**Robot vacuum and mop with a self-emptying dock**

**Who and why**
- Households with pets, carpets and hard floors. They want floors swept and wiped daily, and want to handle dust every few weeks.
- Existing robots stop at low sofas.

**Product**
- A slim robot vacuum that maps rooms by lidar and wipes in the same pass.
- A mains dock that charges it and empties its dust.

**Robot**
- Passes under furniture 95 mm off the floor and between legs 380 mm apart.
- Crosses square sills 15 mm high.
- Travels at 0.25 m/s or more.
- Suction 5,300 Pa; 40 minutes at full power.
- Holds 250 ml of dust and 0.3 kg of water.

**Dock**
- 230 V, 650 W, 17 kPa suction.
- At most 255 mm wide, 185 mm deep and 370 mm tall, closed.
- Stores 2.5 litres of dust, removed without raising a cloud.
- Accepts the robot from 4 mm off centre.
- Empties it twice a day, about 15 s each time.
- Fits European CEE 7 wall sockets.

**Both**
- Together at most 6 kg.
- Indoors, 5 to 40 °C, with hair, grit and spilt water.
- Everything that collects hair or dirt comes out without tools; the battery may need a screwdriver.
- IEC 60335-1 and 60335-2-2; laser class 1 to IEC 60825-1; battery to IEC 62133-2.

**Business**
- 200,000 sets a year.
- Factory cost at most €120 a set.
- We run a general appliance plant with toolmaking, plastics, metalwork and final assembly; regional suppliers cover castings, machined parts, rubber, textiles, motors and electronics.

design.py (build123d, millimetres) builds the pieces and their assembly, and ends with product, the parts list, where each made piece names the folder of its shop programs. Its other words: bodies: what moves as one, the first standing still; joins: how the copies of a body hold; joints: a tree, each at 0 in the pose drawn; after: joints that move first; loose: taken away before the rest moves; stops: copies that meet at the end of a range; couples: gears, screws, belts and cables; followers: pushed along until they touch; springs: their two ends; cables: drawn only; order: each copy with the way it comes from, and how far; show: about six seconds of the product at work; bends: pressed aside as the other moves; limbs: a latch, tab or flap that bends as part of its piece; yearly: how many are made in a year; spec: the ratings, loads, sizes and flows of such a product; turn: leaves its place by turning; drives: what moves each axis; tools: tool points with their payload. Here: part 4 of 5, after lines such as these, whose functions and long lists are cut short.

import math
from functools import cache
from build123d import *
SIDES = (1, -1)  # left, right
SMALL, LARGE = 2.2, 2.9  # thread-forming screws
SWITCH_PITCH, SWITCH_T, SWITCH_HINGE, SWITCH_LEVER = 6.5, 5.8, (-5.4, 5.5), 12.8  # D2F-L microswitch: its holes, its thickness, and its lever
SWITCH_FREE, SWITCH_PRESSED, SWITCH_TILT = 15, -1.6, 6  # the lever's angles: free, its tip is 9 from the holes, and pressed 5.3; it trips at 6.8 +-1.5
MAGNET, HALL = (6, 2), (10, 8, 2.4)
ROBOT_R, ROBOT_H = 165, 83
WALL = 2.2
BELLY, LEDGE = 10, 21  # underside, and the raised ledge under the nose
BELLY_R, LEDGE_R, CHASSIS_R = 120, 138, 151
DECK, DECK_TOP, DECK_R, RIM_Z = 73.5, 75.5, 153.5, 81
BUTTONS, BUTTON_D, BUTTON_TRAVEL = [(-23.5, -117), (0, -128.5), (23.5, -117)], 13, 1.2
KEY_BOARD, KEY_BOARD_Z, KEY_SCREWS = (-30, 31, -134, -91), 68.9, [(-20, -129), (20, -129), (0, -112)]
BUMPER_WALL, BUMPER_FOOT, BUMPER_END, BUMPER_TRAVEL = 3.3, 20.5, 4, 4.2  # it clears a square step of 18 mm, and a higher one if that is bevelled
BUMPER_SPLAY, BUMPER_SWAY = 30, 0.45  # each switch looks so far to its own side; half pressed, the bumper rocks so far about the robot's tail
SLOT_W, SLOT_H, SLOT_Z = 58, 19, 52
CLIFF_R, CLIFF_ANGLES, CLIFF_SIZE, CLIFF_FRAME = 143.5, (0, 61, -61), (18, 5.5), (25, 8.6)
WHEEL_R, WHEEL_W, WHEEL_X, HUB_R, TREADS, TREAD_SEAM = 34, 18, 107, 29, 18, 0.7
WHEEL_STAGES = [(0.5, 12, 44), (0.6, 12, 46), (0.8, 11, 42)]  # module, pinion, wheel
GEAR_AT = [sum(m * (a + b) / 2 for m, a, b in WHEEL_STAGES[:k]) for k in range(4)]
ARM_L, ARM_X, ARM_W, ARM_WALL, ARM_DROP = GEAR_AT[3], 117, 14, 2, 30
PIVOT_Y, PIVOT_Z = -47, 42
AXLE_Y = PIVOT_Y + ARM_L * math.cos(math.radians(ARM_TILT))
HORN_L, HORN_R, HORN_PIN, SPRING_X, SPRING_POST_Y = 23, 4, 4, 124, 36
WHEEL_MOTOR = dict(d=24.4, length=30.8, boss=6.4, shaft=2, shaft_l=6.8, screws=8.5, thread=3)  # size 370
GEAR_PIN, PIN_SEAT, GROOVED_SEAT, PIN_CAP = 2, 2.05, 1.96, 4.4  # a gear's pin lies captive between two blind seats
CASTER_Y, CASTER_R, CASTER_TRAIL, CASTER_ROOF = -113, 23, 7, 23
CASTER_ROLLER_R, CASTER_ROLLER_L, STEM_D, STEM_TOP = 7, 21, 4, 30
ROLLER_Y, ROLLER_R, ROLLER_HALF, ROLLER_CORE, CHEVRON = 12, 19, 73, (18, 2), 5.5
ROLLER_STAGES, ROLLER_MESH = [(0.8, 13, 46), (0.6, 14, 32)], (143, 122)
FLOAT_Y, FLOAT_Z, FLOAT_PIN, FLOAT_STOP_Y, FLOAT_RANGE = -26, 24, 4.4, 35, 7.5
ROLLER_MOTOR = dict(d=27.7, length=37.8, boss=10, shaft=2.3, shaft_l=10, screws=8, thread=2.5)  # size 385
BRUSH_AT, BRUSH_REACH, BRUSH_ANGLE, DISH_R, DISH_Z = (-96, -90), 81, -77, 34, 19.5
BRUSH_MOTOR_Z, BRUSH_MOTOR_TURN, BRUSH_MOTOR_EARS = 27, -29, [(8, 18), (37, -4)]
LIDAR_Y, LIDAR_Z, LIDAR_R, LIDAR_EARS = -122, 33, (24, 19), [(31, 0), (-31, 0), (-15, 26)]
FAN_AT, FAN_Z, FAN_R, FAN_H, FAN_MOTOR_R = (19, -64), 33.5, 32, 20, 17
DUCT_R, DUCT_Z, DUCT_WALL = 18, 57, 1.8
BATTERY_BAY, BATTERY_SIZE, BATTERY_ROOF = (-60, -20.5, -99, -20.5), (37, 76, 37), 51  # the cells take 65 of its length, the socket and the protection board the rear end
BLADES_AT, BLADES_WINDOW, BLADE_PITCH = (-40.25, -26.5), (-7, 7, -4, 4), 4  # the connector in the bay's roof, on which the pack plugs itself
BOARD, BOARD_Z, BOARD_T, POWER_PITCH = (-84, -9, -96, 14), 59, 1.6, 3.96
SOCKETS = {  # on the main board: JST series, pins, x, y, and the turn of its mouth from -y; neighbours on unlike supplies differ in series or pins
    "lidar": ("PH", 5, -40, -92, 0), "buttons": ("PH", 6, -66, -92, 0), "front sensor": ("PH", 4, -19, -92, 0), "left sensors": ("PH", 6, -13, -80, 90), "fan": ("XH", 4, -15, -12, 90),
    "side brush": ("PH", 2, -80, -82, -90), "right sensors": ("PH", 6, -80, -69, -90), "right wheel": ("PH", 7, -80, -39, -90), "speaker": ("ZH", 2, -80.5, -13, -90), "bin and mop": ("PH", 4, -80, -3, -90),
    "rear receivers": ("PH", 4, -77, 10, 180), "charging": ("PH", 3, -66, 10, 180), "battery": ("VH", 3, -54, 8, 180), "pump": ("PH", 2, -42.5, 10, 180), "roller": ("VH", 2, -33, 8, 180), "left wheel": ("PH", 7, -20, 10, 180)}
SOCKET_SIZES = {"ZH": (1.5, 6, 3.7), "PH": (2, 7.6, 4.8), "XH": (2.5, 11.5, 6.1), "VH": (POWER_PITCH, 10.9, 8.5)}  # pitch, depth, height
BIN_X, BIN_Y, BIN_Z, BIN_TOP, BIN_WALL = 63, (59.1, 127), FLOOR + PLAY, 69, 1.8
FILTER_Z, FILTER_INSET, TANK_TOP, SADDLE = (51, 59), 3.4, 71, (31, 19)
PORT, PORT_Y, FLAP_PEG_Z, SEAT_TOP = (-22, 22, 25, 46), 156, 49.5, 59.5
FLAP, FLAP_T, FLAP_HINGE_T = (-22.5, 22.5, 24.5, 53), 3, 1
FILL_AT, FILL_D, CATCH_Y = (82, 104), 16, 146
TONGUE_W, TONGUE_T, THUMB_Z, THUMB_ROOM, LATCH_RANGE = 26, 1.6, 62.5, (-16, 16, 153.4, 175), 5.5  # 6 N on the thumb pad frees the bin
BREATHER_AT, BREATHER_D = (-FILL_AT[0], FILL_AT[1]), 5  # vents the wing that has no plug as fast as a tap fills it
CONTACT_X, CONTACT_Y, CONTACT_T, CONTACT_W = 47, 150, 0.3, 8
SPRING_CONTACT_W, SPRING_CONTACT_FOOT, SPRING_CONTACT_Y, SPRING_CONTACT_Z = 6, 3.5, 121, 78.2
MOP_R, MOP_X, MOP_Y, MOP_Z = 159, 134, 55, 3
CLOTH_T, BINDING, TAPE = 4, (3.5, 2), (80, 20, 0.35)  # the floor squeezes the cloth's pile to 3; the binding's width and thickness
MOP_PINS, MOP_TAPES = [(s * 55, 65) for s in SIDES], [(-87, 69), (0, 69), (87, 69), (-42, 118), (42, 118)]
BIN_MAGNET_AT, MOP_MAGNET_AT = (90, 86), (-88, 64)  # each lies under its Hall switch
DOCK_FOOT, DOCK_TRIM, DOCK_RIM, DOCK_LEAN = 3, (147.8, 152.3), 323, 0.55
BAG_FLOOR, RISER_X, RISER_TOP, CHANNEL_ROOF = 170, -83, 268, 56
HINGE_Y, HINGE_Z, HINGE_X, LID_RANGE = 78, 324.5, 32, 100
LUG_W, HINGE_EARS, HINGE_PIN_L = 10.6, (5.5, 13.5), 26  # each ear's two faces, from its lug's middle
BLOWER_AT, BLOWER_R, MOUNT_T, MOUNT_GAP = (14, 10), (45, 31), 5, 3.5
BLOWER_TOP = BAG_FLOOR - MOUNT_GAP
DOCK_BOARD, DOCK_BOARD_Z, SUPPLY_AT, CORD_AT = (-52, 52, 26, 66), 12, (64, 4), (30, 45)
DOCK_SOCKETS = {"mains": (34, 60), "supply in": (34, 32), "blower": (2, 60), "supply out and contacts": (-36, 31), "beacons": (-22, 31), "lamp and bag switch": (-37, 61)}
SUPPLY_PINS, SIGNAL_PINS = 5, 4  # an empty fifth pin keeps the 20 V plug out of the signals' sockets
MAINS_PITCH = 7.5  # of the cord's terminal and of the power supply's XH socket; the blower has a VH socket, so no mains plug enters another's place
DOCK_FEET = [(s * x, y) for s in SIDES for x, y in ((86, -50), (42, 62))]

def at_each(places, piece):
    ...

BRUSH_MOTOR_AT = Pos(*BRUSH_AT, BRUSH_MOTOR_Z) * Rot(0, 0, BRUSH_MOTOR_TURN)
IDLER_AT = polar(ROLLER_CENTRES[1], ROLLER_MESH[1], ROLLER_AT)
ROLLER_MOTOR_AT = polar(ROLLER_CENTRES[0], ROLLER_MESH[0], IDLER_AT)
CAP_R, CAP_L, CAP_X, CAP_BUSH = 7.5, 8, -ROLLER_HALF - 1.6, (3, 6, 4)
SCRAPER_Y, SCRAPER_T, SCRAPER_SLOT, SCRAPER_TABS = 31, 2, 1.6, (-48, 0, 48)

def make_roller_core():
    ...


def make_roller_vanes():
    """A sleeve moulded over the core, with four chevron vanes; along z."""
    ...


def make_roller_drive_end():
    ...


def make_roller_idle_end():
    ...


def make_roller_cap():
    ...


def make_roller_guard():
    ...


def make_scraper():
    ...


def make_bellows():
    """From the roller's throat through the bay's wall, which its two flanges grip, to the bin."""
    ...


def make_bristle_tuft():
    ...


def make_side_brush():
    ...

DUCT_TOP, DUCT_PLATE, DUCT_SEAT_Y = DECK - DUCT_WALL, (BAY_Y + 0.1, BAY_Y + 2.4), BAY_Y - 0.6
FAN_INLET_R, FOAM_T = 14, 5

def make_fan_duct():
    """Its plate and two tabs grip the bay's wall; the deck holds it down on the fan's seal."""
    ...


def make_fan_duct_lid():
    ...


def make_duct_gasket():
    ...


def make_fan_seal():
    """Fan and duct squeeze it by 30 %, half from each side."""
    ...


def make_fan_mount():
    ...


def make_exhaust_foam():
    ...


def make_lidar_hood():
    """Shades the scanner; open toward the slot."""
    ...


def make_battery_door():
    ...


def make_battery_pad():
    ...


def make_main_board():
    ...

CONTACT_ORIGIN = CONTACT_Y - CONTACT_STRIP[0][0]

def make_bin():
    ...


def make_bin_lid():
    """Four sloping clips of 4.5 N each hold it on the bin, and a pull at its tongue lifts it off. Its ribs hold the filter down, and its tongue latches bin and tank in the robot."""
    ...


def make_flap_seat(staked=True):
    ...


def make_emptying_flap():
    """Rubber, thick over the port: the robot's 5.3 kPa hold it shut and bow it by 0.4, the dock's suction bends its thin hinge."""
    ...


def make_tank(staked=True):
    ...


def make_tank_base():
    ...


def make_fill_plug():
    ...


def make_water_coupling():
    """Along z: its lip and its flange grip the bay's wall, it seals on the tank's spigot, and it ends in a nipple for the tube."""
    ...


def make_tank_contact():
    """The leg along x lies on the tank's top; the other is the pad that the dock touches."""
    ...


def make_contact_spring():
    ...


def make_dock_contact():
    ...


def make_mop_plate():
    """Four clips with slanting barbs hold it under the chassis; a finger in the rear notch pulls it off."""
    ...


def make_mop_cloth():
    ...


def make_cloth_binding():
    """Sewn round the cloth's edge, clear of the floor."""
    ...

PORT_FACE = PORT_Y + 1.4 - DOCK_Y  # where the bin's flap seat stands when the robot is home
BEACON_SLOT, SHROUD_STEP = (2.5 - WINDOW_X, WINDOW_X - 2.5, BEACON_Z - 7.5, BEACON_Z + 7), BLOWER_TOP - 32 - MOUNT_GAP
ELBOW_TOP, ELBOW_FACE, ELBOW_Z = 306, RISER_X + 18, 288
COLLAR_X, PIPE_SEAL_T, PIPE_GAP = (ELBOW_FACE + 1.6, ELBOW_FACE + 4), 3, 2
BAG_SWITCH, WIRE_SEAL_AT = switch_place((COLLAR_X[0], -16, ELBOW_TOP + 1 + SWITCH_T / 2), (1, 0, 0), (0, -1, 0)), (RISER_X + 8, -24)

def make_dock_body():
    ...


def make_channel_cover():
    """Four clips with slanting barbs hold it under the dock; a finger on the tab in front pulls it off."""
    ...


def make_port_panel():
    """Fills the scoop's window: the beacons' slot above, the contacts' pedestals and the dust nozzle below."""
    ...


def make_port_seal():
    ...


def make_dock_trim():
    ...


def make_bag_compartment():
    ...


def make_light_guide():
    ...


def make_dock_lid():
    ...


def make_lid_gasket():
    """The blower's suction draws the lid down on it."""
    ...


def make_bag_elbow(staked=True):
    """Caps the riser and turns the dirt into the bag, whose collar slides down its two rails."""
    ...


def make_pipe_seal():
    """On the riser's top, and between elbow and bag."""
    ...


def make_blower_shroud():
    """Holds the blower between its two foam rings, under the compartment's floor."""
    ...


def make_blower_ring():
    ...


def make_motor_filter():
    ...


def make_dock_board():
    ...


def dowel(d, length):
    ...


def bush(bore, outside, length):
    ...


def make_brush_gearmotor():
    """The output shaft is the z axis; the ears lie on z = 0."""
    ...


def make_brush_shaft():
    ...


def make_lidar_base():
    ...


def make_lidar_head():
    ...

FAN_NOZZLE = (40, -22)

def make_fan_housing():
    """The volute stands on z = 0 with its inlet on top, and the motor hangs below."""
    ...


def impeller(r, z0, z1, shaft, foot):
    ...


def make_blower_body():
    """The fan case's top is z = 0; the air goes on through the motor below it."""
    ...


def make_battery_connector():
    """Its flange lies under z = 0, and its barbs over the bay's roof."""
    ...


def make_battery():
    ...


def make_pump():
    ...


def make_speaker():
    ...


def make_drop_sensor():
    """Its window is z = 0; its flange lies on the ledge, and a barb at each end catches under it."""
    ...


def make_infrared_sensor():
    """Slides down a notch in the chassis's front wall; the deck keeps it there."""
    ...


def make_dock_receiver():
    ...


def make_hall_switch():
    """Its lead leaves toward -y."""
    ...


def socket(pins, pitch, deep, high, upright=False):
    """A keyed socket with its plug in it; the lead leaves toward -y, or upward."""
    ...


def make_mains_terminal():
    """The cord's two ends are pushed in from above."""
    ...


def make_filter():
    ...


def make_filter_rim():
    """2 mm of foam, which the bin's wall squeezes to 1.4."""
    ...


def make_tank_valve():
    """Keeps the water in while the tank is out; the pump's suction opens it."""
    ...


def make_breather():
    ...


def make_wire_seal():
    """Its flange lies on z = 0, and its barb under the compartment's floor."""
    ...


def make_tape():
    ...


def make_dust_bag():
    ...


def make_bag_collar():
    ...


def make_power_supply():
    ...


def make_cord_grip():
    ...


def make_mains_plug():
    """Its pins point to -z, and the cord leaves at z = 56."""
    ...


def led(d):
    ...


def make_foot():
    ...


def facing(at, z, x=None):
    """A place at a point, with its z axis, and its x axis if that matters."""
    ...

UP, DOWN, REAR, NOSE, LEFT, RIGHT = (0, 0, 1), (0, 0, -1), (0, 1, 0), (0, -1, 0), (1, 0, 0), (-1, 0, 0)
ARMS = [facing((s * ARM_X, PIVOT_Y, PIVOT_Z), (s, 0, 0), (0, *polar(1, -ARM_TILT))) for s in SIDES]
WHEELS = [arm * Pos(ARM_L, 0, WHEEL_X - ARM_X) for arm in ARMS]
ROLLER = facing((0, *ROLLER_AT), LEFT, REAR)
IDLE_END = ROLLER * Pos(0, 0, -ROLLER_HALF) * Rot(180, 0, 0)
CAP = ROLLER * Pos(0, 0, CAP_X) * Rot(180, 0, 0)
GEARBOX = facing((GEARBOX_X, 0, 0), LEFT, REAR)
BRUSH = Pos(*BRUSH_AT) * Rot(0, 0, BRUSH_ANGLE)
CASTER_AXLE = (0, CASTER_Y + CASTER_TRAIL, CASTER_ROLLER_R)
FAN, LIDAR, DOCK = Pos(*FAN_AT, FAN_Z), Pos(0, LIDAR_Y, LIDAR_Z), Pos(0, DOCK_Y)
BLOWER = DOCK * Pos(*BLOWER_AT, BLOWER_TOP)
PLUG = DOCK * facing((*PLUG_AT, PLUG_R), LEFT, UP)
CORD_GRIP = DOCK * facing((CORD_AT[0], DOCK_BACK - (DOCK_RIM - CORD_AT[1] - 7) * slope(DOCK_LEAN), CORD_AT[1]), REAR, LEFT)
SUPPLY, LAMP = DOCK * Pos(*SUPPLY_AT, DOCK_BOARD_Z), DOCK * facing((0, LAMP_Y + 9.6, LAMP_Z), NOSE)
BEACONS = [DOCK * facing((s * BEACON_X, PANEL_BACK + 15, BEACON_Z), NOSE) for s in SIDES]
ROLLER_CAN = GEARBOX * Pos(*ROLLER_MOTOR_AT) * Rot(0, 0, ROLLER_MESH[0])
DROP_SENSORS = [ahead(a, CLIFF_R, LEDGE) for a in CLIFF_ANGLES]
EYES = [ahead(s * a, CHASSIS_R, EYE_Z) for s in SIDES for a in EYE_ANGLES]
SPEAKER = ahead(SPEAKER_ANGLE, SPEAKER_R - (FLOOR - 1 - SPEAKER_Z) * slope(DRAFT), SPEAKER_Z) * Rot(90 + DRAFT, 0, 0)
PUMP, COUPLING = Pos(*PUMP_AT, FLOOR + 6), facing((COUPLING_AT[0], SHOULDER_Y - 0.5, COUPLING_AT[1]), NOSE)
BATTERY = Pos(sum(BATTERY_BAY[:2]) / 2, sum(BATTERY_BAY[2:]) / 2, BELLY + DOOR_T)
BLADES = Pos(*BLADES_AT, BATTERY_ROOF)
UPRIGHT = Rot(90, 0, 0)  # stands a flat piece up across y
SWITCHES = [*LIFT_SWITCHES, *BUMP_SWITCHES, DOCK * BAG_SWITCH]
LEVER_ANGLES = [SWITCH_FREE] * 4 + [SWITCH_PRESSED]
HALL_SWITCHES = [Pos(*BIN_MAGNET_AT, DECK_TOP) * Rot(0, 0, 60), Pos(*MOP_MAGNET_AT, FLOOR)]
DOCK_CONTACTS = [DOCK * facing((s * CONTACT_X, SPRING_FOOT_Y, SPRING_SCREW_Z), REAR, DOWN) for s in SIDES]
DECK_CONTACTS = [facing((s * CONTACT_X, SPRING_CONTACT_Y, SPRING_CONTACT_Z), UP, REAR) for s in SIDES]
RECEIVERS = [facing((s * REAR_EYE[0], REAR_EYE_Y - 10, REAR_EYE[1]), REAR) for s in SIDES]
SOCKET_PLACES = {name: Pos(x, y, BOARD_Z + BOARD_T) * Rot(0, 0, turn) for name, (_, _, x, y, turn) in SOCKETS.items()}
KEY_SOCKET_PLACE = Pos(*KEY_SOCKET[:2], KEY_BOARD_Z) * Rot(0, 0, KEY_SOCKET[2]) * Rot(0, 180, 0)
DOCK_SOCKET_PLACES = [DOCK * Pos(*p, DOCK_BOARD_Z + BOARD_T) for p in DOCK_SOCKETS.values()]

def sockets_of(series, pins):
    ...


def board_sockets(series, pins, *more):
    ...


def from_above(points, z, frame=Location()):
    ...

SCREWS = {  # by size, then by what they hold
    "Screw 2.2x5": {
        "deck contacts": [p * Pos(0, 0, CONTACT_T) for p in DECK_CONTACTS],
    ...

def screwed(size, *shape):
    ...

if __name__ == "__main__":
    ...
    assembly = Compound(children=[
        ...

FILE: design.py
        ROLLER * make_roller_core(),  # Roller core-1
        ROLLER * Rot(0, 0, 20) * make_roller_vanes(),  # Roller vanes-1
        ROLLER * Pos(0, 0, ROLLER_HALF) * make_roller_drive_end(),  # Roller drive end-1
        IDLE_END * make_roller_idle_end(),  # Roller idle end-1
        IDLE_END * Pos(0, 0, -4.5) * dowel(CAP_BUSH[0], 10),  # Roller pin-1
        CAP * make_roller_cap(),  # Roller cap-1
        CAP * bush(*CAP_BUSH),  # Cap bush-1
        make_roller_guard(),  # Roller guard-1
        Pos(0, SCRAPER_Y + (SCRAPER_T + SCRAPER_SLOT) / 2) * UPRIGHT * make_scraper(),  # Scraper-1
        make_bellows(),  # Bellows-1
        BRUSH_MOTOR_AT * make_brush_gearmotor(),  # Brush gearmotor-1
        BRUSH * make_brush_shaft(),  # Brush shaft-1
        BRUSH * make_side_brush(),  # Side brush-1
        *at_each([BRUSH * Rot(0, 0, 120 * k) for k in range(3)], make_bristle_tuft()),  # Bristle tuft
        LIDAR * make_lidar_base(),  # Lidar base-1
        LIDAR * make_lidar_head(),  # Lidar head-1
        Pos(0, LIDAR_Y) * make_lidar_hood(),  # Lidar hood-1
        FAN * make_fan_mount(),  # Fan mount-1
        FAN * make_fan_housing(),  # Fan housing-1
        FAN * impeller(26, 2, FAN_H - 2.5, 3, -13.9),  # Fan impeller-1
        Pos(*FAN_AT, (FAN_Z + FAN_H + DUCT_Z - FOAM_T) / 2) * make_fan_seal(),  # Fan seal-1
        FAN * facing((*FAN_NOZZLE, FAN_H / 2), LEFT, REAR) * make_exhaust_foam(),  # Exhaust foam-1
        make_fan_duct(),  # Fan duct-1
        make_fan_duct_lid(),  # Fan duct lid-1
        Pos(0, DUCT_PLATE[1] + 2.7) * UPRIGHT * make_duct_gasket(),  # Duct gasket-1
        BATTERY * make_battery(),  # Battery-1
        BLADES * make_battery_connector(),  # Battery connector-1
        Pos(sum(BATTERY_BAY[:2]) / 2, sum(BATTERY_BAY[2:]) / 2, BATTERY_ROOF - 3) * make_battery_pad(),  # Battery pad-1
        make_battery_door(),  # Battery door-1
        Pos(0, 0, BOARD_Z) * make_main_board(),  # Main board-1
        *board_sockets("PH", 2),  # Socket 2
        *board_sockets("PH", 3),  # Socket 3
        *board_sockets("PH", 4),  # Socket 4
        *board_sockets("PH", 5),  # Socket 5
        *board_sockets("PH", 6, KEY_SOCKET_PLACE),  # Socket 6
        *board_sockets("PH", 7),  # Socket 7
        *board_sockets("ZH", 2),  # Speaker socket
        *board_sockets("XH", 4),  # Fan socket
        *board_sockets("VH", 2),  # Roller socket
        *board_sockets("VH", 3),  # Battery socket
        *at_each(HALL_SWITCHES, make_hall_switch()),  # Hall switch
        *at_each([Pos(*BIN_MAGNET_AT, TANK_TOP - MAGNET[1]), Pos(*MOP_MAGNET_AT, MOP_Z + WALL)], dowel(*MAGNET)),  # Magnet
        *at_each(DROP_SENSORS, make_drop_sensor()),  # Drop sensor
        *at_each(EYES, make_infrared_sensor()),  # Infrared sensor
        *at_each(RECEIVERS, make_dock_receiver()),  # Dock receiver
        SPEAKER * make_speaker(),  # Speaker-1
        PUMP * make_pump(),  # Pump-1
        COUPLING * make_water_coupling(),  # Water coupling-1
        make_bin(),  # Bin-1
        make_filter(),  # Filter-1
        make_filter_rim(),  # Filter rim-1
        make_bin_lid(),  # Bin lid-1
        make_flap_seat(),  # Flap seat-1
        Pos(0, PORT_Y + 2.4) * UPRIGHT * make_emptying_flap(),  # Emptying flap-1
        make_tank(),  # Tank-1
        make_tank_base(),  # Tank base-1
        Pos(*FILL_AT, TANK_TOP) * make_fill_plug(),  # Fill plug-1
        Pos(*BREATHER_AT, TANK_TOP) * make_breather(),  # Breather-1
        COUPLING * Pos(0, 0, 0.5) * make_tank_valve(),  # Tank valve-1
        *at_each([facing((s * CONTACT_X, CONTACT_ORIGIN, TANK_TOP), UP, REAR) for s in SIDES], make_tank_contact()),  # Tank contact
        *at_each(DECK_CONTACTS, make_contact_spring()),  # Contact spring
        *at_each(DOCK_CONTACTS, make_dock_contact()),  # Dock contact
        make_mop_plate(),  # Mop plate-1
        *at_each(from_above(MOP_TAPES, MOP_Z + TAPE[2]), make_tape()),  # Hook tape
        *at_each(from_above(MOP_TAPES, MOP_Z), make_tape()),  # Loop tape
        make_mop_cloth(),  # Mop cloth-1
        Pos(0, 0, MOP_Z - BINDING[1]) * make_cloth_binding(),  # Cloth binding-1
        DOCK * make_dock_body(),  # Dock body-1
        DOCK * make_channel_cover(),  # Channel cover-1
        *at_each(from_above(DOCK_FEET, DOCK_FOOT, DOCK), make_foot()),  # Foot
        DOCK * make_port_panel(),  # Port panel-1
        DOCK * Pos(0, PORT_FACE + 2) * UPRIGHT * make_port_seal(),  # Port seal-1
        *at_each(BEACONS, led(5)),  # Beacon
        DOCK * Pos(0, 0, DOCK_BOARD_Z) * make_dock_board(),  # Dock board-1
        DOCK_SOCKET_PLACES[0] * make_mains_terminal(),  # Mains terminal-1
        DOCK_SOCKET_PLACES[1] * socket(2, MAINS_PITCH, 5.8, 7.8, True),  # Mains socket-1
        DOCK_SOCKET_PLACES[2] * socket(2, 2 * POWER_PITCH, 8.5, 10.9, True),  # Blower socket-1
        DOCK_SOCKET_PLACES[3] * socket(SUPPLY_PINS, 2, 4.5, 6, True),  # Supply socket-1
        *at_each(DOCK_SOCKET_PLACES[4:], socket(SIGNAL_PINS, 2, 4.5, 6, True)),  # Dock socket
        SUPPLY * make_power_supply(),  # Power supply-1
        CORD_GRIP * make_cord_grip(),  # Cord grip-1
        PLUG * make_mains_plug(),  # Mains plug-1
        DOCK * make_dock_trim(),  # Dock trim-1
        DOCK * make_bag_compartment(),  # Bag compartment-1
        DOCK * make_light_guide(),  # Light guide-1
        LAMP * led(3),  # Lamp-1
        BLOWER * make_blower_body(),  # Blower-1
        BLOWER * impeller(40, -14, -3, 8, -89.9),  # Blower rotor-1
        *at_each([DOCK * Pos(*BLOWER_AT, z + (MOUNT_GAP - MOUNT_T) / 2) for z in (BLOWER_TOP, SHROUD_STEP)], make_blower_ring()),  # Blower ring
        DOCK * Pos(*BLOWER_AT) * make_blower_shroud(),  # Blower shroud-1
        DOCK * Pos(*BLOWER_AT, BAG_FLOOR + 2) * make_motor_filter(),  # Motor filter-1
        DOCK * make_bag_elbow(),  # Bag elbow-1
        *at_each([DOCK * Pos(RISER_X, 0, BAG_FLOOR - PIPE_SEAL_T), DOCK * facing((ELBOW_FACE - 0.45, 0, ELBOW_Z), LEFT)], make_pipe_seal()),  # Pipe seal
        DOCK * Pos(*WIRE_SEAL_AT, BAG_FLOOR + 2) * make_wire_seal(),  # Wire seal-1
        DOCK * make_dust_bag(),  # Dust bag-1
        DOCK * make_bag_collar(),  # Bag collar-1
        DOCK * make_dock_lid(),  # Dock lid-1
        DOCK * Pos(0, 0, DOCK_RIM - 0.5) * make_lid_gasket(),  # Lid gasket-1
        *at_each([DOCK * facing((s * HINGE_X - HINGE_PIN_L / 2, HINGE_Y, HINGE_Z), LEFT) for s in SIDES], dowel(GEAR_PIN, HINGE_PIN_L)),  # Hinge pin
        *screwed("Screw 2.2x5", SMALL, 5),  # Screw 2.2x5
        *screwed("Wafer screw", SMALL, 6.5, True),  # Wafer screw
        *screwed("Screw 2.2x6.5", SMALL, 6.5),  # Screw 2.2x6.5
        *screwed("Screw 2.2x9.5", SMALL, 9.5),  # Screw 2.2x9.5
        *screwed("Screw 2.9x9.5", LARGE, 9.5),  # Screw 2.9x9.5
        *screwed("Screw M3x5", 3, 5),  # Screw M3x5
        *screwed("Screw M2.5x5", 2.5, 5),  # Screw M2.5x5
    ])


# ---------------------------------------------------------------- Product


def copies(name, last, first=1):
    return [f"{name}-{k}" for k in range(first, last + 1)]


def one(*names, k=1):
    return [f"{name}-{k}" for name in names]


def screws(*uses):
    """The names of the screws that hold these things."""
    return [f"{size}-{k}" for size, groups in SCREWS.items() for k, use in enumerate([u for u, places in groups.items() for _ in places], 1) if use in uses]


def point(place, x=0, y=0, z=0):
    return [round(v, 2) for v in (place * Pos(x, y, z)).position]


def made(material, finish, *names, **more):
    return {name: {"folder": name.lower().replace(" ", "_"), "material": material, "finish": finish, **more} for name in names}


def bought(what, material, finish, grams, **more):
    return {"bought": what, "material": material, "finish": finish, "grams": grams, **more}


def tapped(motor):
    return [{"male": False, "d": motor["thread"], "pitch": {3: 0.5, 2.5: 0.45}[motor["thread"]], "from": [0, s * motor["screws"], 0], "to": [0, s * motor["screws"], -5]} for s in SIDES]


def hinge(name, on, at, axis, **more):
    return {"name": name, "type": "hinge", "on": on, "moves": name, "at": list(at), "axis": list(axis), **more}


def slide(name, on, at, axis, travel, **more):
    return {"name": name, "type": "slide", "on": on, "moves": name, "at": list(at), "axis": list(axis), "range": [0, travel], **more}


def put(names, way=None, travel=40, **more):
    return {"put": [names] if isinstance(names, str) else names, **({"from": list(way), "travel": travel} if way else {}), **more}


def group(name, *steps):
    return {"group": name, "steps": list(steps)}


BLACK, SATIN, GREY, WHITE = "#1d1e20 plastic", "#2c2d30 plastic", "#3a3b3e plastic", "white plastic"
RED_WIRE, BLACK_WIRE, RIBBON, BROWN_WIRE, BLUE_WIRE, HOSE = "red rubber", "black rubber", "grey rubber", "brown rubber", "blue rubber", "white rubber"
WHEEL_MOTOR_NAME = "brushed DC motor 370, 12 V, 5600 rpm, 18 mN m at stall, with Hall encoder"
ROLLER_MOTOR_NAME = "brushed DC motor 385, 12 V, 10500 rpm, 50 mN m at stall"
BRUSH_MOTOR_NAME = "side brush gear motor 12 V, 50:1 spur gearbox, 160 rpm"
LIDAR_NAME = "lidar scanner 5 V, class 1 laser, 360 rpm, with motor, ball bearing and optical index"
FAN_NAME = "brushless motor with centrifugal suction fan, 14.4 V 30 W, 5300 Pa, 20000 rpm, ball bearings"
BLOWER_NAME = "through-flow vacuum motor 230 V 650 W, 17 kPa, double insulated, ball bearings, with thermal cut-out"
SWITCH_NAME = "D2F-L hinge lever microswitch, 12.8 x 5.8, 1 A 30 V"
BEARING_NAME = "sealed ball bearing 6700-2RS, 10 x 15 x 4"
KEY_NAME = "soft-dome key switch 6 x 6 x 5, surface mount, 1.6 N, closes at 0.9 mm of its 1.5 mm"
FILTER_NAME = "pleated H11 filter in its frame, with foam rim"
TAPE_NAME = "hook-and-loop tape 20 mm"
BAG_NAME = "dust bag 3 L with collar and handle"
SIDE_NAMES = ("left", "right")
AWAY = 400  # how far the robot drives off the dock


def wheel_bodies(k, side):
    return {
        f"{side} arm": [f"{side.title()} wheel arm-1", *one("Arm cover", "Wheel motor", "Inner bush", "Outer bush", k=k), *copies("Gear pin", 2 * k, 2 * k - 1), *screws(f"{side} arm", f"{side} motor")],
        f"{side} wheel": one("Wheel axle", "Axle gear", "Wheel hub", "Tyre", k=k),
        f"{side} second gear": one("Second gear", k=k),
        f"{side} first gear": one("First gear", k=k),
        f"{side} rotor": one("Wheel motor rotor", "Wheel pinion", k=k),
        f"{side} lift switch": one("Switch lever", k=k),
        f"{side} bump switch": one("Switch lever", k=k + 2)}


def lever_joint(name, k, on="robot"):
    angle = LEVER_ANGLES[k]
    axis = Vector(point(SWITCHES[k], z=-1)) - Vector(point(SWITCHES[k]))
    return hinge(name, on, point(SWITCHES[k], *SWITCH_HINGE, SWITCH_T / 2), axis, range=[round(angle - end, 2) for end in (SWITCH_FREE, SWITCH_PRESSED - 0.1)])


def wheel_joints(k, side):
    arm, on = ARMS[k - 1], f"{side} arm"
    return [
        hinge(on, "robot", point(arm), RIGHT, range=[0, ARM_DROP], lifted=True),
        hinge(f"{side} wheel", on, point(WHEELS[k - 1]), LEFT),
        hinge(f"{side} second gear", on, point(arm, GEAR_AT[2], 0, 7), LEFT),
        hinge(f"{side} first gear", on, point(arm, GEAR_AT[1], 0, 7), LEFT),
        hinge(f"{side} rotor", on, point(arm), LEFT),
        lever_joint(f"{side} lift switch", k - 1),
        lever_joint(f"{side} bump switch", k + 1)]


def gear_train(bodies, gears, stages):
    """From the motor to the output, each gear follows the next."""
    return [{"follows": a, "drive": b, "ratio": -wheel / small, "between": [p, q]} for a, b, p, q, (_, small, wheel) in zip(bodies, bodies[1:], gears, gears[1:], stages)][::-1]


def wheel_joins(k, side):
    arm, n = f"{side.title()} wheel arm-1", lambda name: f"{name}-{k}"
    return [[n("Inner bush"), arm, "press"], [n("Outer bush"), n("Arm cover"), "press"],
            [n("Wheel pinion"), n("Wheel motor rotor"), "press"], [n("Axle gear"), n("Wheel axle"), "press"], [n("Wheel hub"), n("Wheel axle"), "press"], [n("Tyre"), n("Wheel hub"), "overmould"],
            [f"{side.title()} wheel housing-1", n("Microswitch"), "stake"]]


def wheel_steps(k, side):
    out, inward, n = (SIDES[k - 1], 0, 0), (-SIDES[k - 1], 0, 0), lambda name: f"{name}-{k}"
    return [
        group(f"{side} wheel", put(n("Wheel hub")), put(n("Tyre"), in_place="poured"), put(n("Wheel axle"), inward)),  # the tyre is moulded over the hub
        group(f"{side} cover", put(n("Arm cover")), put(n("Outer bush"), inward, 15)),
        group(f"{side} drive", put(f"{side.title()} wheel arm-1"), put([n("Inner bush"), *copies("Gear pin", 2 * k, 2 * k - 1)], out, 20), put([n("Wheel motor"), n("Wheel motor rotor")], inward),
              put([n("Wheel pinion"), *screws(f"{side} motor")], out, 20), put(f"@{side} wheel", inward, 60), put([n("Axle gear"), n("First gear")], out, 20), put(n("Second gear"), out, 20),
              put(f"@{side} cover", out, 20), put(screws(f"{side} arm"), out, 20)),
        group(f"{side} housing", put(f"{side.title()} wheel housing-1"), put([n("Microswitch"), n("Switch lever")], DOWN, 50))]


def lead(place, at, way, body="robot", pitch=1.2):
    """The end of a cable on a piece: its body, its point, the way in which it leaves, and the step between two terminals along the piece's x, or along its y if the cable leaves along x."""
    origin = Vector(point(place))
    return body, Vector(point(place, *at)), Vector(point(place, *way)) - origin, Vector(point(place, *((0, pitch) if way[0] else (pitch, 0)))) - origin


def plug(name, along=0):
    """The end of a cable in its plug on the main board, so far from the plug's middle."""
    series, pins = SOCKETS[name][:2]
    pitch, deep, high = SOCKET_SIZES[series]
    return lead(SOCKET_PLACES[name], (along, -deep / 2 - 1.5, high / 2), NOSE, pitch=(pins - 1) * pitch if series == "VH" else 1.2)


def dock_plug(name, along=0):
    k = list(DOCK_SOCKETS).index(name)
    return lead(DOCK_SOCKET_PLACES[k], (along, 0, (12.9, 9.8, 12.9, 8, 8, 8)[k]), UP, "dock", 2)


def switch_lead(k, body="robot", way=NOSE):
    return lead(SWITCHES[k], (-2.54, -5, SWITCH_T / 2), way, body, 5.08)

def cable(d, finish, start, end, *via):
    """A cable from one end to the other, by way of points on the first end's body; a flat cable's d is its thickness."""
    points = [start[1], *map(Vector, via), end[1]]
    ways = [start[2], *[(b - a).normalized() + (c - b).normalized() for a, b, c in zip(points, points[1:], points[2:])], -end[2]]
    bodies = [start[0]] * (len(via) + 1) + [end[0]]
    return {"d": d, "finish": finish, "through": [[body, [round(v, 2) for v in p], [round(v, 2) for v in way.normalized()]] for body, p, way in zip(bodies, points, ways)]}


def twin(d, back, start, end, *via):
    """A red lead, on the side of the plug's pin 1, and its way back beside it; a grey way back is a flat cable that holds the signals too."""
    middle, steps = cable(d, back, start, end, *via)["through"], [start[3]]
    for _, _, way in middle[1:-1]:
        steps.append((steps[-1] - Vector(way) * steps[-1].dot(Vector(way))).normalized() * d)
    steps.append(end[3] * math.copysign(1, end[3].dot(steps[-1])))
    return [{"d": d, "finish": finish, "through": [[body, [round(v, 2) for v in Vector(p) + step * (s / 2)], way] for (body, p, way), step in zip(middle, steps)]} for s, finish in zip((-1, 1), (RED_WIRE, back))]


def cleaning(until, seconds, out, turn=0, **more):
    wheels = {f"{side} wheel": round(math.degrees(out / WHEEL_R) - s * turn * WHEEL_X / WHEEL_R) for side, s in zip(SIDE_NAMES, SIDES)}
    spinning = {"roller": 540 * until, "side brush": 360 * until, "lidar": 360 * until, "fan": 720 * until}
    return {"move": {"drive.slide": out, "drive.turn": turn, **wheels, "caster roller": round(math.degrees(out / CASTER_ROLLER_R)), **spinning, **more}, "seconds": seconds, "steady": True}


PH_PINS = sorted({pins for series, pins, *_ in SOCKETS.values() if series == "PH"})
BOARD_SOCKETS = [*[c for n in PH_PINS for c in copies(f"Socket {n}", len(sockets_of("PH", n)))], *one("Speaker socket", "Fan socket", "Roller socket", "Battery socket")]
KEY_BOARD_SOCKET = f"Socket 6-{len(sockets_of('PH', 6)) + 1}"
HOOK_TAPES, LOOP_TAPES = copies("Hook tape", len(MOP_TAPES)), copies("Loop tape", len(MOP_TAPES))
DOCK_BOARD_SOCKETS = one("Mains terminal", "Mains socket", "Blower socket", "Supply socket") + copies("Dock socket", 2)

product = {
    "name": "Slim lidar robot vacuum and mop with auto-empty dock",
    "yearly": 200000,
    "pieces": {
        **made("ABS", BLACK, "Bumper retainer", "Left wheel arm", "Right wheel arm", "Arm cover", "Wheel hub", "Roller housing", "Roller gear cover",
               "Roller core", "Roller drive end", "Roller idle end", "Lidar hood", "Fan duct", "Fan duct lid", "Mop plate"),
        **made("ABS", BLACK, "Chassis", "Left wheel housing", "Right wheel housing", "Bag elbow", set=True),
        **made("ABS", SATIN, "Upper shell", "Top cover", "Roller guard", "Tank base"),
        **made("ABS", SATIN, "Tank", set=True),
        **made("ABS", "#9a9ca0 paint", "Trim ring"),
        **made("ABS", "chrome", "Dock trim"),
        **made("PC-ABS", GREY, "Bumper"),
        **made("ABS V0", SATIN, "Battery door", "Dock body", "Port panel"),
        **made("ABS V0", GREY, "Bag compartment", "Dock lid"),
        **made("PP V0", BLACK, "Blower shroud"),
        **made("PC", "#060607 plastic", "Bumper band"),
        **made("PC", GREY, "Button"),
        **made("PC", "clear", "Bin", "Bin lid", "Channel cover"),
        **made("PC", "clear", "Flap seat", set=True),
        **made("PC", WHITE, "Light guide"),
        **made("acetal (POM)", WHITE, "Wheel pinion", "Second gear", "Roller pinion", "Roller drive gear"),
        **made("acetal (POM)", BLACK, "Caster fork", "Caster roller", "Roller cap"),
        **made("PA6-GF30", BLACK, "Roller gearcase"),
        **made("PA6", "#e6dfc8 plastic", "First gear", "Axle gear", "Roller idler gear"),
        **made("TPU", "#303134 rubber", "Tyre", "Side brush", "Roller vanes"),
        **made("rubber EPDM", "black rubber", "Scraper", "Emptying flap", "Fan mount"),
        **made("silicone", "grey rubber", "Bellows", "Fill plug", "Water coupling"),
        **made("foam", "#151515 foam", "Fan seal", "Exhaust foam", "Duct gasket", "Battery pad", "Port seal", "Lid gasket", "Pipe seal", "Blower ring", "Motor filter"),
        **made("fabric", "#b4b5be fabric", "Mop cloth"),
        **made("fabric", "#f0f0f4 fabric", "Cloth binding"),
        **made("cold-heading steel C10C", "zinc steel", "Wheel axle", "Caster stem"),
        **made("spring steel", "steel", "Wheel spring"),
        **made("stainless spring steel 301", "stainless steel", "Bumper spring", flexible=True),
        **made("phosphor bronze", "nickel", "Contact spring", "Dock contact", flexible=True),
        **made("brass C260", "nickel", "Tank contact"),
        **made("FR4", "green", "Main board", "Button board", "Dock board"),
        "Wheel motor": bought(WHEEL_MOTOR_NAME, "steel", "zinc steel", 53, threads=tapped(WHEEL_MOTOR)),
        "Wheel motor rotor": bought(WHEEL_MOTOR_NAME, "steel", "steel", 3),
        "Roller motor": bought(ROLLER_MOTOR_NAME, "steel", "zinc steel", 74, threads=tapped(ROLLER_MOTOR)),
        "Roller motor rotor": bought(ROLLER_MOTOR_NAME, "steel", "steel", 1.6),
        "Brush gearmotor": bought(BRUSH_MOTOR_NAME, "ABS", BLACK, 45),
        "Brush shaft": bought(BRUSH_MOTOR_NAME, "acetal (POM)", WHITE, 1),
        "Lidar base": bought(LIDAR_NAME, "PC", BLACK, 45),
        "Lidar head": bought(LIDAR_NAME, "PC", "#55575b plastic", 25),
        "Fan housing": bought(FAN_NAME, "PBT-GF30", BLACK, 115),
        "Fan impeller": bought(FAN_NAME, "PBT-GF30", WHITE, 25),
        "Blower": bought(BLOWER_NAME, "steel", "zinc steel", 750),
        "Blower rotor": bought(BLOWER_NAME, "steel", "aluminium", 55),
        "Microswitch": bought(SWITCH_NAME, "pbt", BLACK, 0.5),
        "Switch lever": bought(SWITCH_NAME, "stainless steel 301", "stainless steel", 0.1),
        "Key switch": bought(KEY_NAME, "pa6", BLACK, 0.25),
        "Key plunger": bought(KEY_NAME, "pom", "grey plastic", 0.03),
        "Battery": bought("lithium-ion pack 4S 18650, 14.4 V 2600 mAh, with protection board, fuse and thermistor", "PVC", "#2b62b0 plastic", 195),
        "Pump": bought("diaphragm water pump 5 V, 30 ml/min, with check valve", "ABS", WHITE, 22),
        "Speaker": bought("voice speaker with mylar cone, 28 mm, 8 ohm, 1 W", "zinc steel", "zinc steel", 5.5),
        "Drop sensor": bought("infrared drop sensor module 3.3 V", "PC", "#060607 plastic", 2),
        "Infrared sensor": bought("infrared obstacle sensor and docking receiver module 3.3 V", "PC", BLACK, 2),
        "Dock receiver": bought("infrared docking receiver 38 kHz, 3.3 V, in its holder", "PC", "#060607 plastic", 0.6),
        "Hall switch": bought("omnipolar Hall switch module 3.3 V, closes at 3 mT, self-adhesive", "PC", BLACK, 0.3),
        "Magnet": {"bought": "MAGNET 6x2"},
        "Filter": bought(FILTER_NAME, "PP", WHITE, 14),
        "Filter rim": bought(FILTER_NAME, "foam", "#151515 foam", 0.3),
        "Tank valve": bought("miniature duckbill check valve 2.4 x 6, opens at 2 kPa", "silicone", "white rubber", 0.03),
        "Breather": bought("self-adhesive breather 8 mm, water-repellent mesh 5 mm open, 260 rayl, watertight to 3 kPa", "fabric", "white fabric", 0.02),
        "Wire seal": bought("wire seal for two 1.1 mm leads in a 4 mm hole", "rubber EPDM", "black rubber", 0.1),
        "Stem ring": {"bought": "ORING 3.2x0.7"},
        "Bristle tuft": bought("tuft of nylon bristles 0.15 mm", "PA6", BLACK, 0.3, flexible=True),
        "Hook tape": bought(TAPE_NAME, "fabric", "white fabric", 0.5),
        "Loop tape": bought(TAPE_NAME, "fabric", "white fabric", 0.5),
        "Dust bag": bought(BAG_NAME, "fabric", "white fabric", 18),
        "Bag collar": bought(BAG_NAME, "PP", "grey plastic", 5),
        "Power supply": bought("open frame power supply 230 V to 20 V, 1 A, 20 W", "FR4", "#2f7a45 plastic", 48),
        "Cord grip": bought("snap-in cord grip SR-5P-4 for a 6 mm cord", "PA6", BLACK, 1),
        "Mains plug": bought("moulded two-pin mains plug, 250 V 16 A, on a 1.2 m cord 2 x 0.75 mm2", "PVC", BLACK, 45),
        "Beacon": bought("infrared LED 5 mm, 940 nm, 50 degrees to each side", "epoxy", "#8a8d92 plastic", 0.3),
        "Lamp": {"bought": "LED 3", "finish": "white"},
        **{f"Socket {n}": bought(f"JST PH side-entry socket and plug, {n} pins, 2 A", "PA6", WHITE, 0.15 * n) for n in PH_PINS},
        "Speaker socket": bought("JST ZH side-entry socket and plug, 2 pins, 1 A", "PA6", WHITE, 0.2),
        "Battery socket": bought("JST VH side-entry socket and plug, 3 pins, 10 A", "PA6", WHITE, 2),
        "Roller socket": bought("JST VH side-entry socket and plug, 2 pins, 10 A", "PA6", WHITE, 1.4),
        "Fan socket": bought("JST XH side-entry socket and plug, 4 pins, 3 A", "PA6", WHITE, 0.9),
        "Battery connector": bought("snap-in blade battery connector, 3 pins, 7 A", "PA6", BLACK, 1.5),
        "Mains terminal": bought("push-in terminal block, wires from above, 2 poles at 7.5 mm, 250 V 16 A", "PA6", "grey plastic", 3),
        "Mains socket": bought("JST XH top-entry socket and plug, 2 pins at 7.5 mm, 250 V 3 A", "PA6", WHITE, 1),
        "Blower socket": bought("JST VH top-entry socket and plug, 2 pins at 7.92 mm, 250 V 10 A", "PA6", WHITE, 2),
        "Supply socket": bought(f"JST PH top-entry socket and plug, {SUPPLY_PINS} pins, 2 A", "PA6", WHITE, 0.6),
        "Dock socket": bought(f"JST PH top-entry socket and plug, {SIGNAL_PINS} pins, 2 A", "PA6", WHITE, 0.5),
        "Inner bush": bought("sintered bronze bush 5 x 9 x 5", "sintered bronze", "bronze", 1.5),
        "Outer bush": bought("sintered bronze bush 4 x 8 x 4", "sintered bronze", "bronze", 1),
        "Cap bush": bought("sintered bronze bush 3 x 6 x 4", "sintered bronze", "bronze", 0.6),
        "Bearing outer ring": bought(BEARING_NAME, "bearing steel", "steel", 1.2),
        "Bearing inner ring": bought(BEARING_NAME, "bearing steel", "steel", 0.7),
        "Gear pin": {"bought": "ISO2338 2x14"},
        "Idler pin": {"bought": "ISO2338 2x12"},
        "Hinge pin": bought("grooved pin 2 x 26, grooves at one end, ISO 8741", "steel", "zinc steel", 0.6),
        "Caster pin": bought("grooved pin 2 x 26, grooves at one end, ISO 8741", "steel", "zinc steel", 0.6),
        "Roller pin": bought("grooved pin 3 x 10, grooves at one end, ISO 8741", "steel", "zinc steel", 0.5),
        "Wafer screw": bought("thread-forming screw for plastics 2.2 x 6.5, wafer head, cross recess", "steel", "blackened steel", 0.2, threads=[{"male": True, "d": SMALL, "pitch": -0.8, "from": [0, 0, 0], "to": [0, 0, -6.5]}]),
        "Foot": {"bought": "FOOT 12x3"},
        **{size: {"bought": ("ISO7045 " if "M" in size else "TAPPING ") + size.split()[1], "finish": "blackened steel"} for size in SCREWS if size.startswith("Screw")}},
    "bodies": {
        "dock": ["Dock body-1"],
        "lid": one("Dock lid", "Lid gasket") + copies("Hinge pin", 2),
        "blower": ["Blower rotor-1"],
        "bag": one("Dust bag", "Bag collar"),
        "bag switch": ["Switch lever-5"],
        "robot": [
            *one("Chassis", "Upper shell", "Trim ring", "Top cover", "Button board", "Left wheel housing", "Right wheel housing", "Bellows", "Brush gearmotor", "Lidar base", "Lidar hood", "Fan mount", "Fan housing",
                 "Fan seal", "Exhaust foam", "Fan duct", "Fan duct lid", "Duct gasket", "Battery", "Battery connector", "Battery pad", "Battery door", "Main board", "Speaker", "Pump", "Water coupling", "Mop plate", "Mop cloth", "Cloth binding"),
            *copies("Key switch", 3), *copies("Bumper spring", 2), *copies("Microswitch", 4), *copies("Wheel spring", 2), *copies("Drop sensor", 3), *copies("Infrared sensor", 4), *copies("Dock receiver", 2),
            *copies("Contact spring", 2), *copies("Hall switch", 2), "Magnet-2", *HOOK_TAPES, *LOOP_TAPES, *BOARD_SOCKETS, KEY_BOARD_SOCKET,
            *screws("deck contacts", "brush motor", "pump", "bumper springs", "main board", "button board", "cover", "door", "lidar", "wheel housings", "shell")],
        **wheel_bodies(1, "left"), **wheel_bodies(2, "right"),
        "caster": one("Caster fork", "Caster stem", "Stem ring", "Caster pin"),
        "caster roller": ["Caster roller-1"],
        "float": one("Roller housing", "Roller gearcase", "Roller gear cover", "Roller motor", "Idler pin", "Bearing outer ring", "Roller cap", "Cap bush", "Roller guard", "Scraper") + screws("gear cover", "gearbox", "roller motor"),
        "roller": one("Roller core", "Roller vanes", "Roller drive end", "Roller idle end", "Roller pin", "Roller drive gear", "Bearing inner ring"),  # the square end only plugs into the gear, with 0.2 of play
        "roller idler": ["Roller idler gear-1"],
        "roller rotor": one("Roller motor rotor", "Roller pinion"),
        "side brush": one("Brush shaft", "Side brush") + copies("Bristle tuft", 3),
        "lidar": ["Lidar head-1"],
        "fan": ["Fan impeller-1"],
        "bumper": one("Bumper", "Bumper band", "Bumper retainer") + screws("retainer"),
        "bin": one("Bin", "Filter", "Filter rim", "Bin lid", "Flap seat", "Emptying flap", "Tank", "Tank base", "Fill plug", "Breather", "Tank valve", "Magnet") + copies("Tank contact", 2),
        **{f"{body} {k}": one(piece, k=k) for body, piece in (("button", "Button"), ("key", "Key plunger")) for k in (1, 2, 3)}},
    "joins": [
        *wheel_joins(1, "left"), *wheel_joins(2, "right"),
        *[[*one(a, b), "press"] for a, b in [
            ("Caster stem", "Caster fork"), ("Caster pin", "Caster fork"), ("Roller pinion", "Roller motor rotor"), ("Roller pin", "Roller idle end"), ("Cap bush", "Roller cap"), ("Scraper", "Roller guard"),
            ("Bearing outer ring", "Roller gearcase"), ("Bearing inner ring", "Roller drive gear"),
            ("Side brush", "Brush shaft"),  # tight, and clicked over a bead
            ("Fan mount", "Chassis"), ("Fan housing", "Fan mount"), ("Water coupling", "Chassis"), ("Fill plug", "Tank"), ("Tank valve", "Tank"),
            ("Motor filter", "Bag compartment"), ("Wire seal", "Bag compartment")]],
        *[[c, "Dock lid-1", "press"] for c in copies("Hinge pin", 2)],
        *[[a, b, "glue"] for a, b in [
            one("Bumper band", "Bumper"), one("Bin", "Tank"), one("Exhaust foam", "Fan housing"), one("Duct gasket", "Fan duct"), one("Battery pad", "Chassis"), one("Speaker", "Chassis"), one("Port seal", "Port panel"), one("Lid gasket", "Dock lid"),
            one("Fan seal", "Fan housing"), one("Blower ring", "Bag compartment"), one("Lamp", "Light guide"), one("Light guide", "Bag compartment"), one("Bag elbow", "Bag compartment"), one("Breather", "Tank"),
            one("Pipe seal", "Bag compartment"), ("Pipe seal-2", "Bag elbow-1"), one("Blower ring", "Blower"), *[(c, "Port panel-1") for c in copies("Beacon", 2)],
            *[(c, "Upper shell-1") for c in copies("Dock receiver", 2)], *[(c, "Mop plate-1") for c in [*HOOK_TAPES, "Magnet-2"]], *[(c, "Dock body-1") for c in copies("Foot", 4)],
            one("Magnet", "Tank"), one("Hall switch", "Upper shell"), ("Hall switch-2", "Chassis-1")]],
        *[[*one(a, b), "weld"] for a, b in (("Fan duct lid", "Fan duct"), ("Tank base", "Tank"), ("Flap seat", "Bin"), ("Roller drive end", "Roller core"), ("Roller idle end", "Roller core"))],  # by ultrasound
        *[[*one(a, b), "snap"] for a, b in (("Roller guard", "Roller housing"), ("Mop plate", "Chassis"), ("Bin lid", "Bin"), ("Battery connector", "Chassis"), ("Cord grip", "Dock body"), ("Channel cover", "Dock body"))],
        *[[c, "Chassis-1", "snap"] for c in copies("Drop sensor", 3)],
        *[["Tank-1", c, "stake"] for c in copies("Tank contact", 2)], *[["Chassis-1", c, "stake"] for c in copies("Microswitch", 4, 3)],
        ["Flap seat-1", "Emptying flap-1", "stake"], ["Bag elbow-1", "Microswitch-5", "stake"],
        *[[c, "Mop cloth-1", "sew"] for c in [*LOOP_TAPES, "Cloth binding-1"]],
        [*one("Roller vanes", "Roller core"), "overmould"], *[["Side brush-1", c, "overmould"] for c in copies("Bristle tuft", 3)],
        *[[c, "Main board-1", "solder"] for c in BOARD_SOCKETS], *[[c, "Button board-1", "solder"] for c in [KEY_BOARD_SOCKET, *copies("Key switch", 3)]], *[[c, "Dock board-1", "solder"] for c in DOCK_BOARD_SOCKETS]],
    "joints": [
        {"name": "drive", "type": "turn-slide", "on": "dock", "moves": "robot", "at": [0, AXLE_Y, WHEEL_R], "axis": list(NOSE), "about": list(UP), "range": {"slide": [0, AWAY], "turn": [-180, 180]},
         "after": {"drive.slide": AWAY}, "loose": True},  # no joint holds the robot: its two wheels drive it anywhere on the floor
        *wheel_joints(1, "left"), *wheel_joints(2, "right"),
        hinge("caster", "robot", (0, CASTER_Y, CASTER_ROOF), UP),
        hinge("caster roller", "caster", CASTER_AXLE, LEFT),
        hinge("float", "robot", (0, FLOAT_Y, FLOAT_Z), LEFT, range=[0, FLOAT_RANGE]),
        hinge("roller", "float", point(ROLLER), LEFT),
        hinge("roller idler", "float", point(GEARBOX, *IDLER_AT, 6), LEFT),
        hinge("roller rotor", "float", point(GEARBOX, *ROLLER_MOTOR_AT), LEFT),
        hinge("side brush", "robot", (*BRUSH_AT, BRUSH_MOTOR_Z), UP),
        hinge("lidar", "robot", point(LIDAR, z=6), UP),
        hinge("fan", "robot", point(FAN), UP),
        {"name": "bumper", "type": "turn-slide", "on": "robot", "moves": "bumper", "at": [0, CHASSIS_R, LEDGE], "axis": list(REAR), "about": list(UP), "range": {"slide": [0, BUMPER_TRAVEL], "turn": [-BUMPER_SWAY, BUMPER_SWAY]},
         "after": {"bumper.slide": BUMPER_TRAVEL / 2}},  # it floats on its four pegs, 3.6 to each side
        slide("bin", "robot", (0, BIN_Y[1], SLOT_Z), REAR, 110, comes_out=True, after={"drive.slide": AWAY, "bin latch": LATCH_RANGE}),
        *[slide(f"button {k}", "robot", (*p, ROBOT_H), DOWN, BUTTON_TRAVEL, holds_by="hand") for k, p in enumerate(BUTTONS, 1)],  # each is returned by its switch's dome
        *[slide(f"key {k}", "robot", (*p, KEY_BOARD_Z + BOARD_T + 3), DOWN, BUTTON_TRAVEL) for k, p in enumerate(BUTTONS, 1)],
        hinge("lid", "dock", point(DOCK, 0, HINGE_Y, HINGE_Z), RIGHT, range=[0, LID_RANGE], holds_by="hand"),
        slide("bag", "dock", point(DOCK, sum(COLLAR_X) / 2, 0, ELBOW_Z), UP, 150, comes_out=True, holds_by="hand", after={"lid": LID_RANGE}),
        lever_joint("bag switch", 4, "dock"),
        hinge("blower", "dock", point(BLOWER, z=-50), UP)],
    "limbs": [
        {"name": "bin latch", "of": "Bin lid-1", "box": [[-TONGUE_W / 2 - 1, BIN_Y[1] + 1, 55], [TONGUE_W / 2 + 1, ROBOT_R, DECK]], "at": [0, BIN_Y[1] + 1, TANK_TOP - TONGUE_T], "axis": list(RIGHT), "range": [0, LATCH_RANGE]},
        {"name": "flap", "of": "Emptying flap-1", "box": [[-25, 20, -FLAP_T], [25, PORT[3], 2]], "at": [0, PORT_Y + 2.4, PORT[3]], "axis": list(LEFT), "range": [0, 60]}],
    "stops": [
        *[{"joint": f"{side} arm", "at": at, "between": [f"{side.title()} wheel arm-1", f"{side.title()} wheel housing-1"]} for side in SIDE_NAMES for at in (0, ARM_DROP)],
        {"joint": "float", "at": 0, "between": one("Roller housing", "Chassis")},
        {"joint": "float", "at": FLOAT_RANGE, "between": one("Roller housing", "Left wheel housing")},
        *[{"joint": "bumper.slide", "at": at, "between": one("Bumper retainer", "Chassis")} for at in (0, BUMPER_TRAVEL)],
        *[{"joint": f"button {k}", "at": at, "between": [f"Button-{k}", other]} for k in (1, 2, 3) for at, other in ((0, "Top cover-1"), (BUTTON_TRAVEL, "Upper shell-1"))],
        {"joint": "lid", "at": LID_RANGE, "between": one("Dock lid", "Bag compartment")},
        {"joint": "bag", "at": 0, "between": one("Bag collar", "Bag elbow")}],
    "couples": [
        *[c for k, side in enumerate(SIDE_NAMES, 1) for c in gear_train([f"{side} {b}" for b in ("rotor", "first gear", "second gear", "wheel")], one("Wheel pinion", "First gear", "Second gear", "Axle gear", k=k), WHEEL_STAGES)],
        *gear_train(["roller rotor", "roller idler", "roller"], one("Roller pinion", "Roller idler gear", "Roller drive gear"), ROLLER_STAGES)],
    "followers": [
        *[{"joint": f"{side} lift switch", "between": [f"Switch lever-{k}", f"{side.title()} wheel arm-1"], "toward": -1} for k, side in enumerate(SIDE_NAMES, 1)],
        *[{"joint": f"{side} bump switch", "between": [f"Switch lever-{k}", "Bumper-1"], "toward": -1} for k, side in enumerate(SIDE_NAMES, 3)],
        *[{"joint": f"key {k}", "between": one("Key plunger", "Button", k=k), "toward": -1} for k in (1, 2, 3)],
        {"joint": "bag switch", "between": ["Switch lever-5", "Bag collar-1"], "toward": -1}],
    "springs": [{"copy": f"Wheel spring-{k}", "from": [f"{side} arm", [s * SPRING_X, PIVOT_Y + HORN_PIN / 2, PIVOT_Z + HORN_L]], "to": ["robot", [s * SPRING_X, SPRING_POST_Y - HORN_PIN / 2, PIVOT_Z + HORN_L]]}
                for k, (side, s) in enumerate(zip(SIDE_NAMES, SIDES), 1)],
    "bends": [*[[c, other] for c in copies("Bumper spring", 2) for other in one("Bumper", "Bumper band")], *[["Bellows-1", other] for other in one("Roller housing", "Roller guard")]],
    "drives": [
        *[{"joint": f"{side} wheel", "by": one("Wheel motor", "Wheel motor rotor", k=k), "rated": 0.16, "peak": 0.75, "speed": 490} for k, side in enumerate(SIDE_NAMES, 1)],
        {"joint": "roller", "by": one("Roller motor", "Roller motor rotor"), "rated": 0.055, "peak": 0.24, "speed": 6300},  # its bridge's 3.3 A set the peak
        {"joint": "side brush", "by": one("Brush gearmotor", "Brush shaft"), "rated": 0.03, "peak": 0.12, "speed": 960},
        {"joint": "lidar", "by": one("Lidar base", "Lidar head"), "rated": 0.003, "peak": 0.008, "speed": 2160},
        {"joint": "fan", "by": one("Fan housing", "Fan impeller"), "rated": 0.01, "peak": 0.02, "speed": 120000},
        {"joint": "blower", "by": one("Blower", "Blower rotor"), "rated": 0.11, "peak": 0.3, "speed": 210000}],
    "tools": [{"on": "Tank-1", "at": [0, 115, 40], "payload_kg": 0.3}],  # the water
    # Rails. Robot: 14.4 V, 5 A from the battery through a 6.3 A fuse and the power switch; 5 V, 3 A from the step-down converter, which the dock feeds too; 3.3 V, 0.8 A from the regulator.
    # Dock: 230 V, 3 A through a 5 A fuse; 20 V, 1 A from the power supply, of which the robot's charger takes 0.5 A; 5 V, 0.1 A from the regulator.
    # Drivers. Wheel motors (1.1 A at stall) and roller motor: an H bridge each, which limits them to 2.2 and 3.3 A. Side brush (0.5 A) and pump (0.15 A): a low-side switch each.
    # Fan (2.1 A, 2.5 on a low pack) and lidar (0.3 A): their own drivers, set by pulse width. Blower (2.8 A): the dock's 16 A relay.
    # Encoders, switches, sensors and the currents of roller and side brush go to the controller's inputs. The middle key, a lifted wheel, a jammed brush or a missing bin stops every drive; the pump runs only with the mop on.
    "cables": [
        *twin(1.6, BLACK_WIRE, plug("battery"), lead(BLADES, (0, BLADES_WINDOW[3] - 0.1, 4.2), REAR, pitch=2 * BLADE_PITCH), (-46, 24, 58.5), (-40.5, 19.5, 53), (-38.5, 8.5, 51)),  # battery
        *twin(1.3, RIBBON, plug("fan", -2.5), lead(FAN, (0, FAN_R, 6), REAR), (5, -22, 47)),  # fan
        *twin(1.1, RIBBON, plug("lidar", -3), lead(LIDAR, (0, LIDAR_R[0], 1), REAR), (-37, -104, 60.5), (-24, -103.5, 52), (-12, -93, 42), (-4, -91.5, 35.5)),  # lidar
        *twin(1.1, RIBBON, plug("buttons", -4), lead(KEY_SOCKET_PLACE, (-4, -5.3, 2.4), NOSE), (-51, -105, 65), (-26, -94, 67)),  # button board
        *twin(1.3, RIBBON, plug("left wheel", -5), lead(ARMS[0], (0, 9, -WHEEL_MOTOR["length"] - 6.5), DOWN, "left arm"), (-10, 22.5, 58.5), (7, 12, 54), (44.5, -31.5, 54)),  # left wheel motor and encoder
        *twin(1.3, RIBBON, plug("right wheel", -5), lead(ARMS[1], (0, 9, -WHEEL_MOTOR["length"] - 6.5), DOWN, "right arm"), (-78, -86, 44)),  # right wheel motor and encoder
        cable(1.3, RED_WIRE, plug("roller", -1), lead(ROLLER_CAN, (0.33 * ROLLER_MOTOR["d"], 0, -ROLLER_MOTOR["length"] - 4), DOWN, "float"), (-25.5, 21.5, 63), (-1.5, 8.5, 56.5), (19, -11, 52)),  # roller motor
        cable(1.3, BLACK_WIRE, plug("roller", 1), lead(ROLLER_CAN, (-0.33 * ROLLER_MOTOR["d"], 0, -ROLLER_MOTOR["length"] - 4), DOWN, "float"), (-28, 22, 62.5), (-3, 14, 52.5), (16, 2, 44.5)),  # roller motor
        cable(1.1, RED_WIRE, plug("side brush", -1), lead(BRUSH_MOTOR_AT, (20, -8, 27), UP), (-91, -94, 61)),  # side brush motor
        cable(1.1, BLACK_WIRE, plug("side brush", 1), lead(BRUSH_MOTOR_AT, (28, 0, 27), UP), (-91, -89, 61)),  # side brush motor
        *twin(1.1, BLACK_WIRE, plug("left wheel", 5), switch_lead(0, way=UP), (-11, 22, 58.5), (11.5, 5, 54), (73.5, -57.5, 60.5), (97, -66, 63), (107.5, -47, 61.5), (106.5, -30, 55.5)),  # left lift switch
        *twin(1.1, BLACK_WIRE, plug("right wheel", 5), switch_lead(1, way=DOWN), (-90.5, -47.5, 62.5), (-93, -66.5, 59.5), (-101.5, -66, 58.5), (-108, -47, 60), (-107, -29, 56)),  # right lift switch
        *twin(1.1, RIBBON, plug("front sensor", -2), lead(DROP_SENSORS[0], (-CLIFF_SIZE[0] / 2 - 0.8, 0, 4.6), RIGHT), (-33, -118, 45)),  # front drop sensor
        *twin(1.1, BLACK_WIRE, plug("left sensors", -4.5), switch_lead(2), (24, -104, 49)),  # left bumper switch
        *twin(1.1, RIBBON, plug("left sensors", -1.5), lead(EYES[0], (0, 7, 8), REAR), (27, -107, 62)),  # left front infrared sensor
        *twin(1.1, RIBBON, plug("left sensors", 1.5), lead(EYES[1], (0, 7, 8), REAR), (16, -83.5, 62.5), (85, -83, 63)),  # left side infrared sensor
        *twin(1.1, RIBBON, plug("left sensors", 4.5), lead(DROP_SENSORS[1], (0, 0, 6), UP), (15, -83, 59), (70, -82, 57)),  # left drop sensor
        *twin(1.1, BLACK_WIRE, plug("right sensors", 4.5), switch_lead(3), (-93.5, -80.5, 61), (-91.5, -104.5, 54), (-82, -113, 49), (-51, -107.5, 33.5)),  # right bumper switch
        *twin(1.1, RIBBON, plug("right sensors", 1.5), lead(EYES[2], (0, 7, 8), REAR), (-83, -106, 66)),  # right front infrared sensor
        *twin(1.1, RIBBON, plug("right sensors", -1.5), lead(EYES[3], (0, 7, 8), REAR), (-105, -69, 64)),  # right side infrared sensor
        *twin(1.1, RIBBON, plug("right sensors", -4.5), lead(DROP_SENSORS[2], (0, 0, 6), UP), (-105, -74, 43)),  # right drop sensor
        *twin(1.1, BLACK_WIRE, plug("speaker"), lead(SPEAKER, (0, 0, -5), DOWN, pitch=8), (-89.5, 43.5, 59)),  # speaker
        *twin(1.1, RIBBON, plug("rear receivers", -2), lead(RECEIVERS[0], (0, 0, 0), DOWN), (-42.5, 33.5, 59.5), (-5.5, 40, 55.5), (76.5, 55, 57.5), (105, 71, 59)),  # left docking receiver
        *twin(1.1, RIBBON, plug("rear receivers", 2), lead(RECEIVERS[1], (0, 0, 0), DOWN), (-86, 42, 63), (-104.5, 71, 62)),  # right docking receiver
        *twin(1.1, RIBBON, plug("bin and mop", -2), lead(HALL_SWITCHES[0], (0, -HALL[1] / 2, HALL[2] / 2), NOSE), (-91, 5, 61), (-77.5, 19, 57), (-18, 33.5, 55.5), (77.5, 55, 58.5), (108.5, 67, 68), (111, 73, 75.5), (107, 77, 78.5)),  # bin's Hall switch
        *twin(1.1, RIBBON, plug("bin and mop", 2), lead(HALL_SWITCHES[1], (0, -HALL[1] / 2, HALL[2] / 2), NOSE), (-92, 3, 58), (-84.5, 33, 38), (-87, 48.5, 18.5)),  # mop's Hall switch
        cable(1.3, RED_WIRE, plug("charging", -2), lead(DECK_CONTACTS[0], (-SPRING_CONTACT_FOOT, 0, CONTACT_T), RIGHT), (-68.5, 25, 63), (-80, 37.5, 63), (-103.5, 58, 66), (-110.5, 67, 70.5), (-110.5, 74, 76.5), (-103, 80.5, 79.5), (-74, 89.5, 78), (25.5, 103.5, 78.5), (43.5, 110.5, 78.5)),  # charging contact
        cable(1.3, BLACK_WIRE, plug("charging", 0), lead(DECK_CONTACTS[1], (-SPRING_CONTACT_FOOT, 0, CONTACT_T), RIGHT), (-70, 24, 63), (-80, 36, 63.5), (-109, 64.5, 69), (-110.5, 75.5, 77), (-82.5, 93, 79.5)),  # charging contact
        cable(1.1, RED_WIRE, plug("pump", -1), lead(PUMP, (4, 0, 38), UP), (-26.5, 30, 60), (27.5, 41, 54.5), (92.5, 53, 64.5)),  # pump
        cable(1.1, BLACK_WIRE, plug("pump", 1), lead(PUMP, (-4, 0, 38), UP), (-29.5, 29, 58.5), (51.5, 46, 55.5)),  # pump
        cable(3.5, HOSE, lead(COUPLING, (0, 0, 13), UP), lead(PUMP, (-13, 0, 5), RIGHT), (77, 53, 19.5), (86, 52, 20.5), (106.5, 62.5, 23)),  # water from the tank
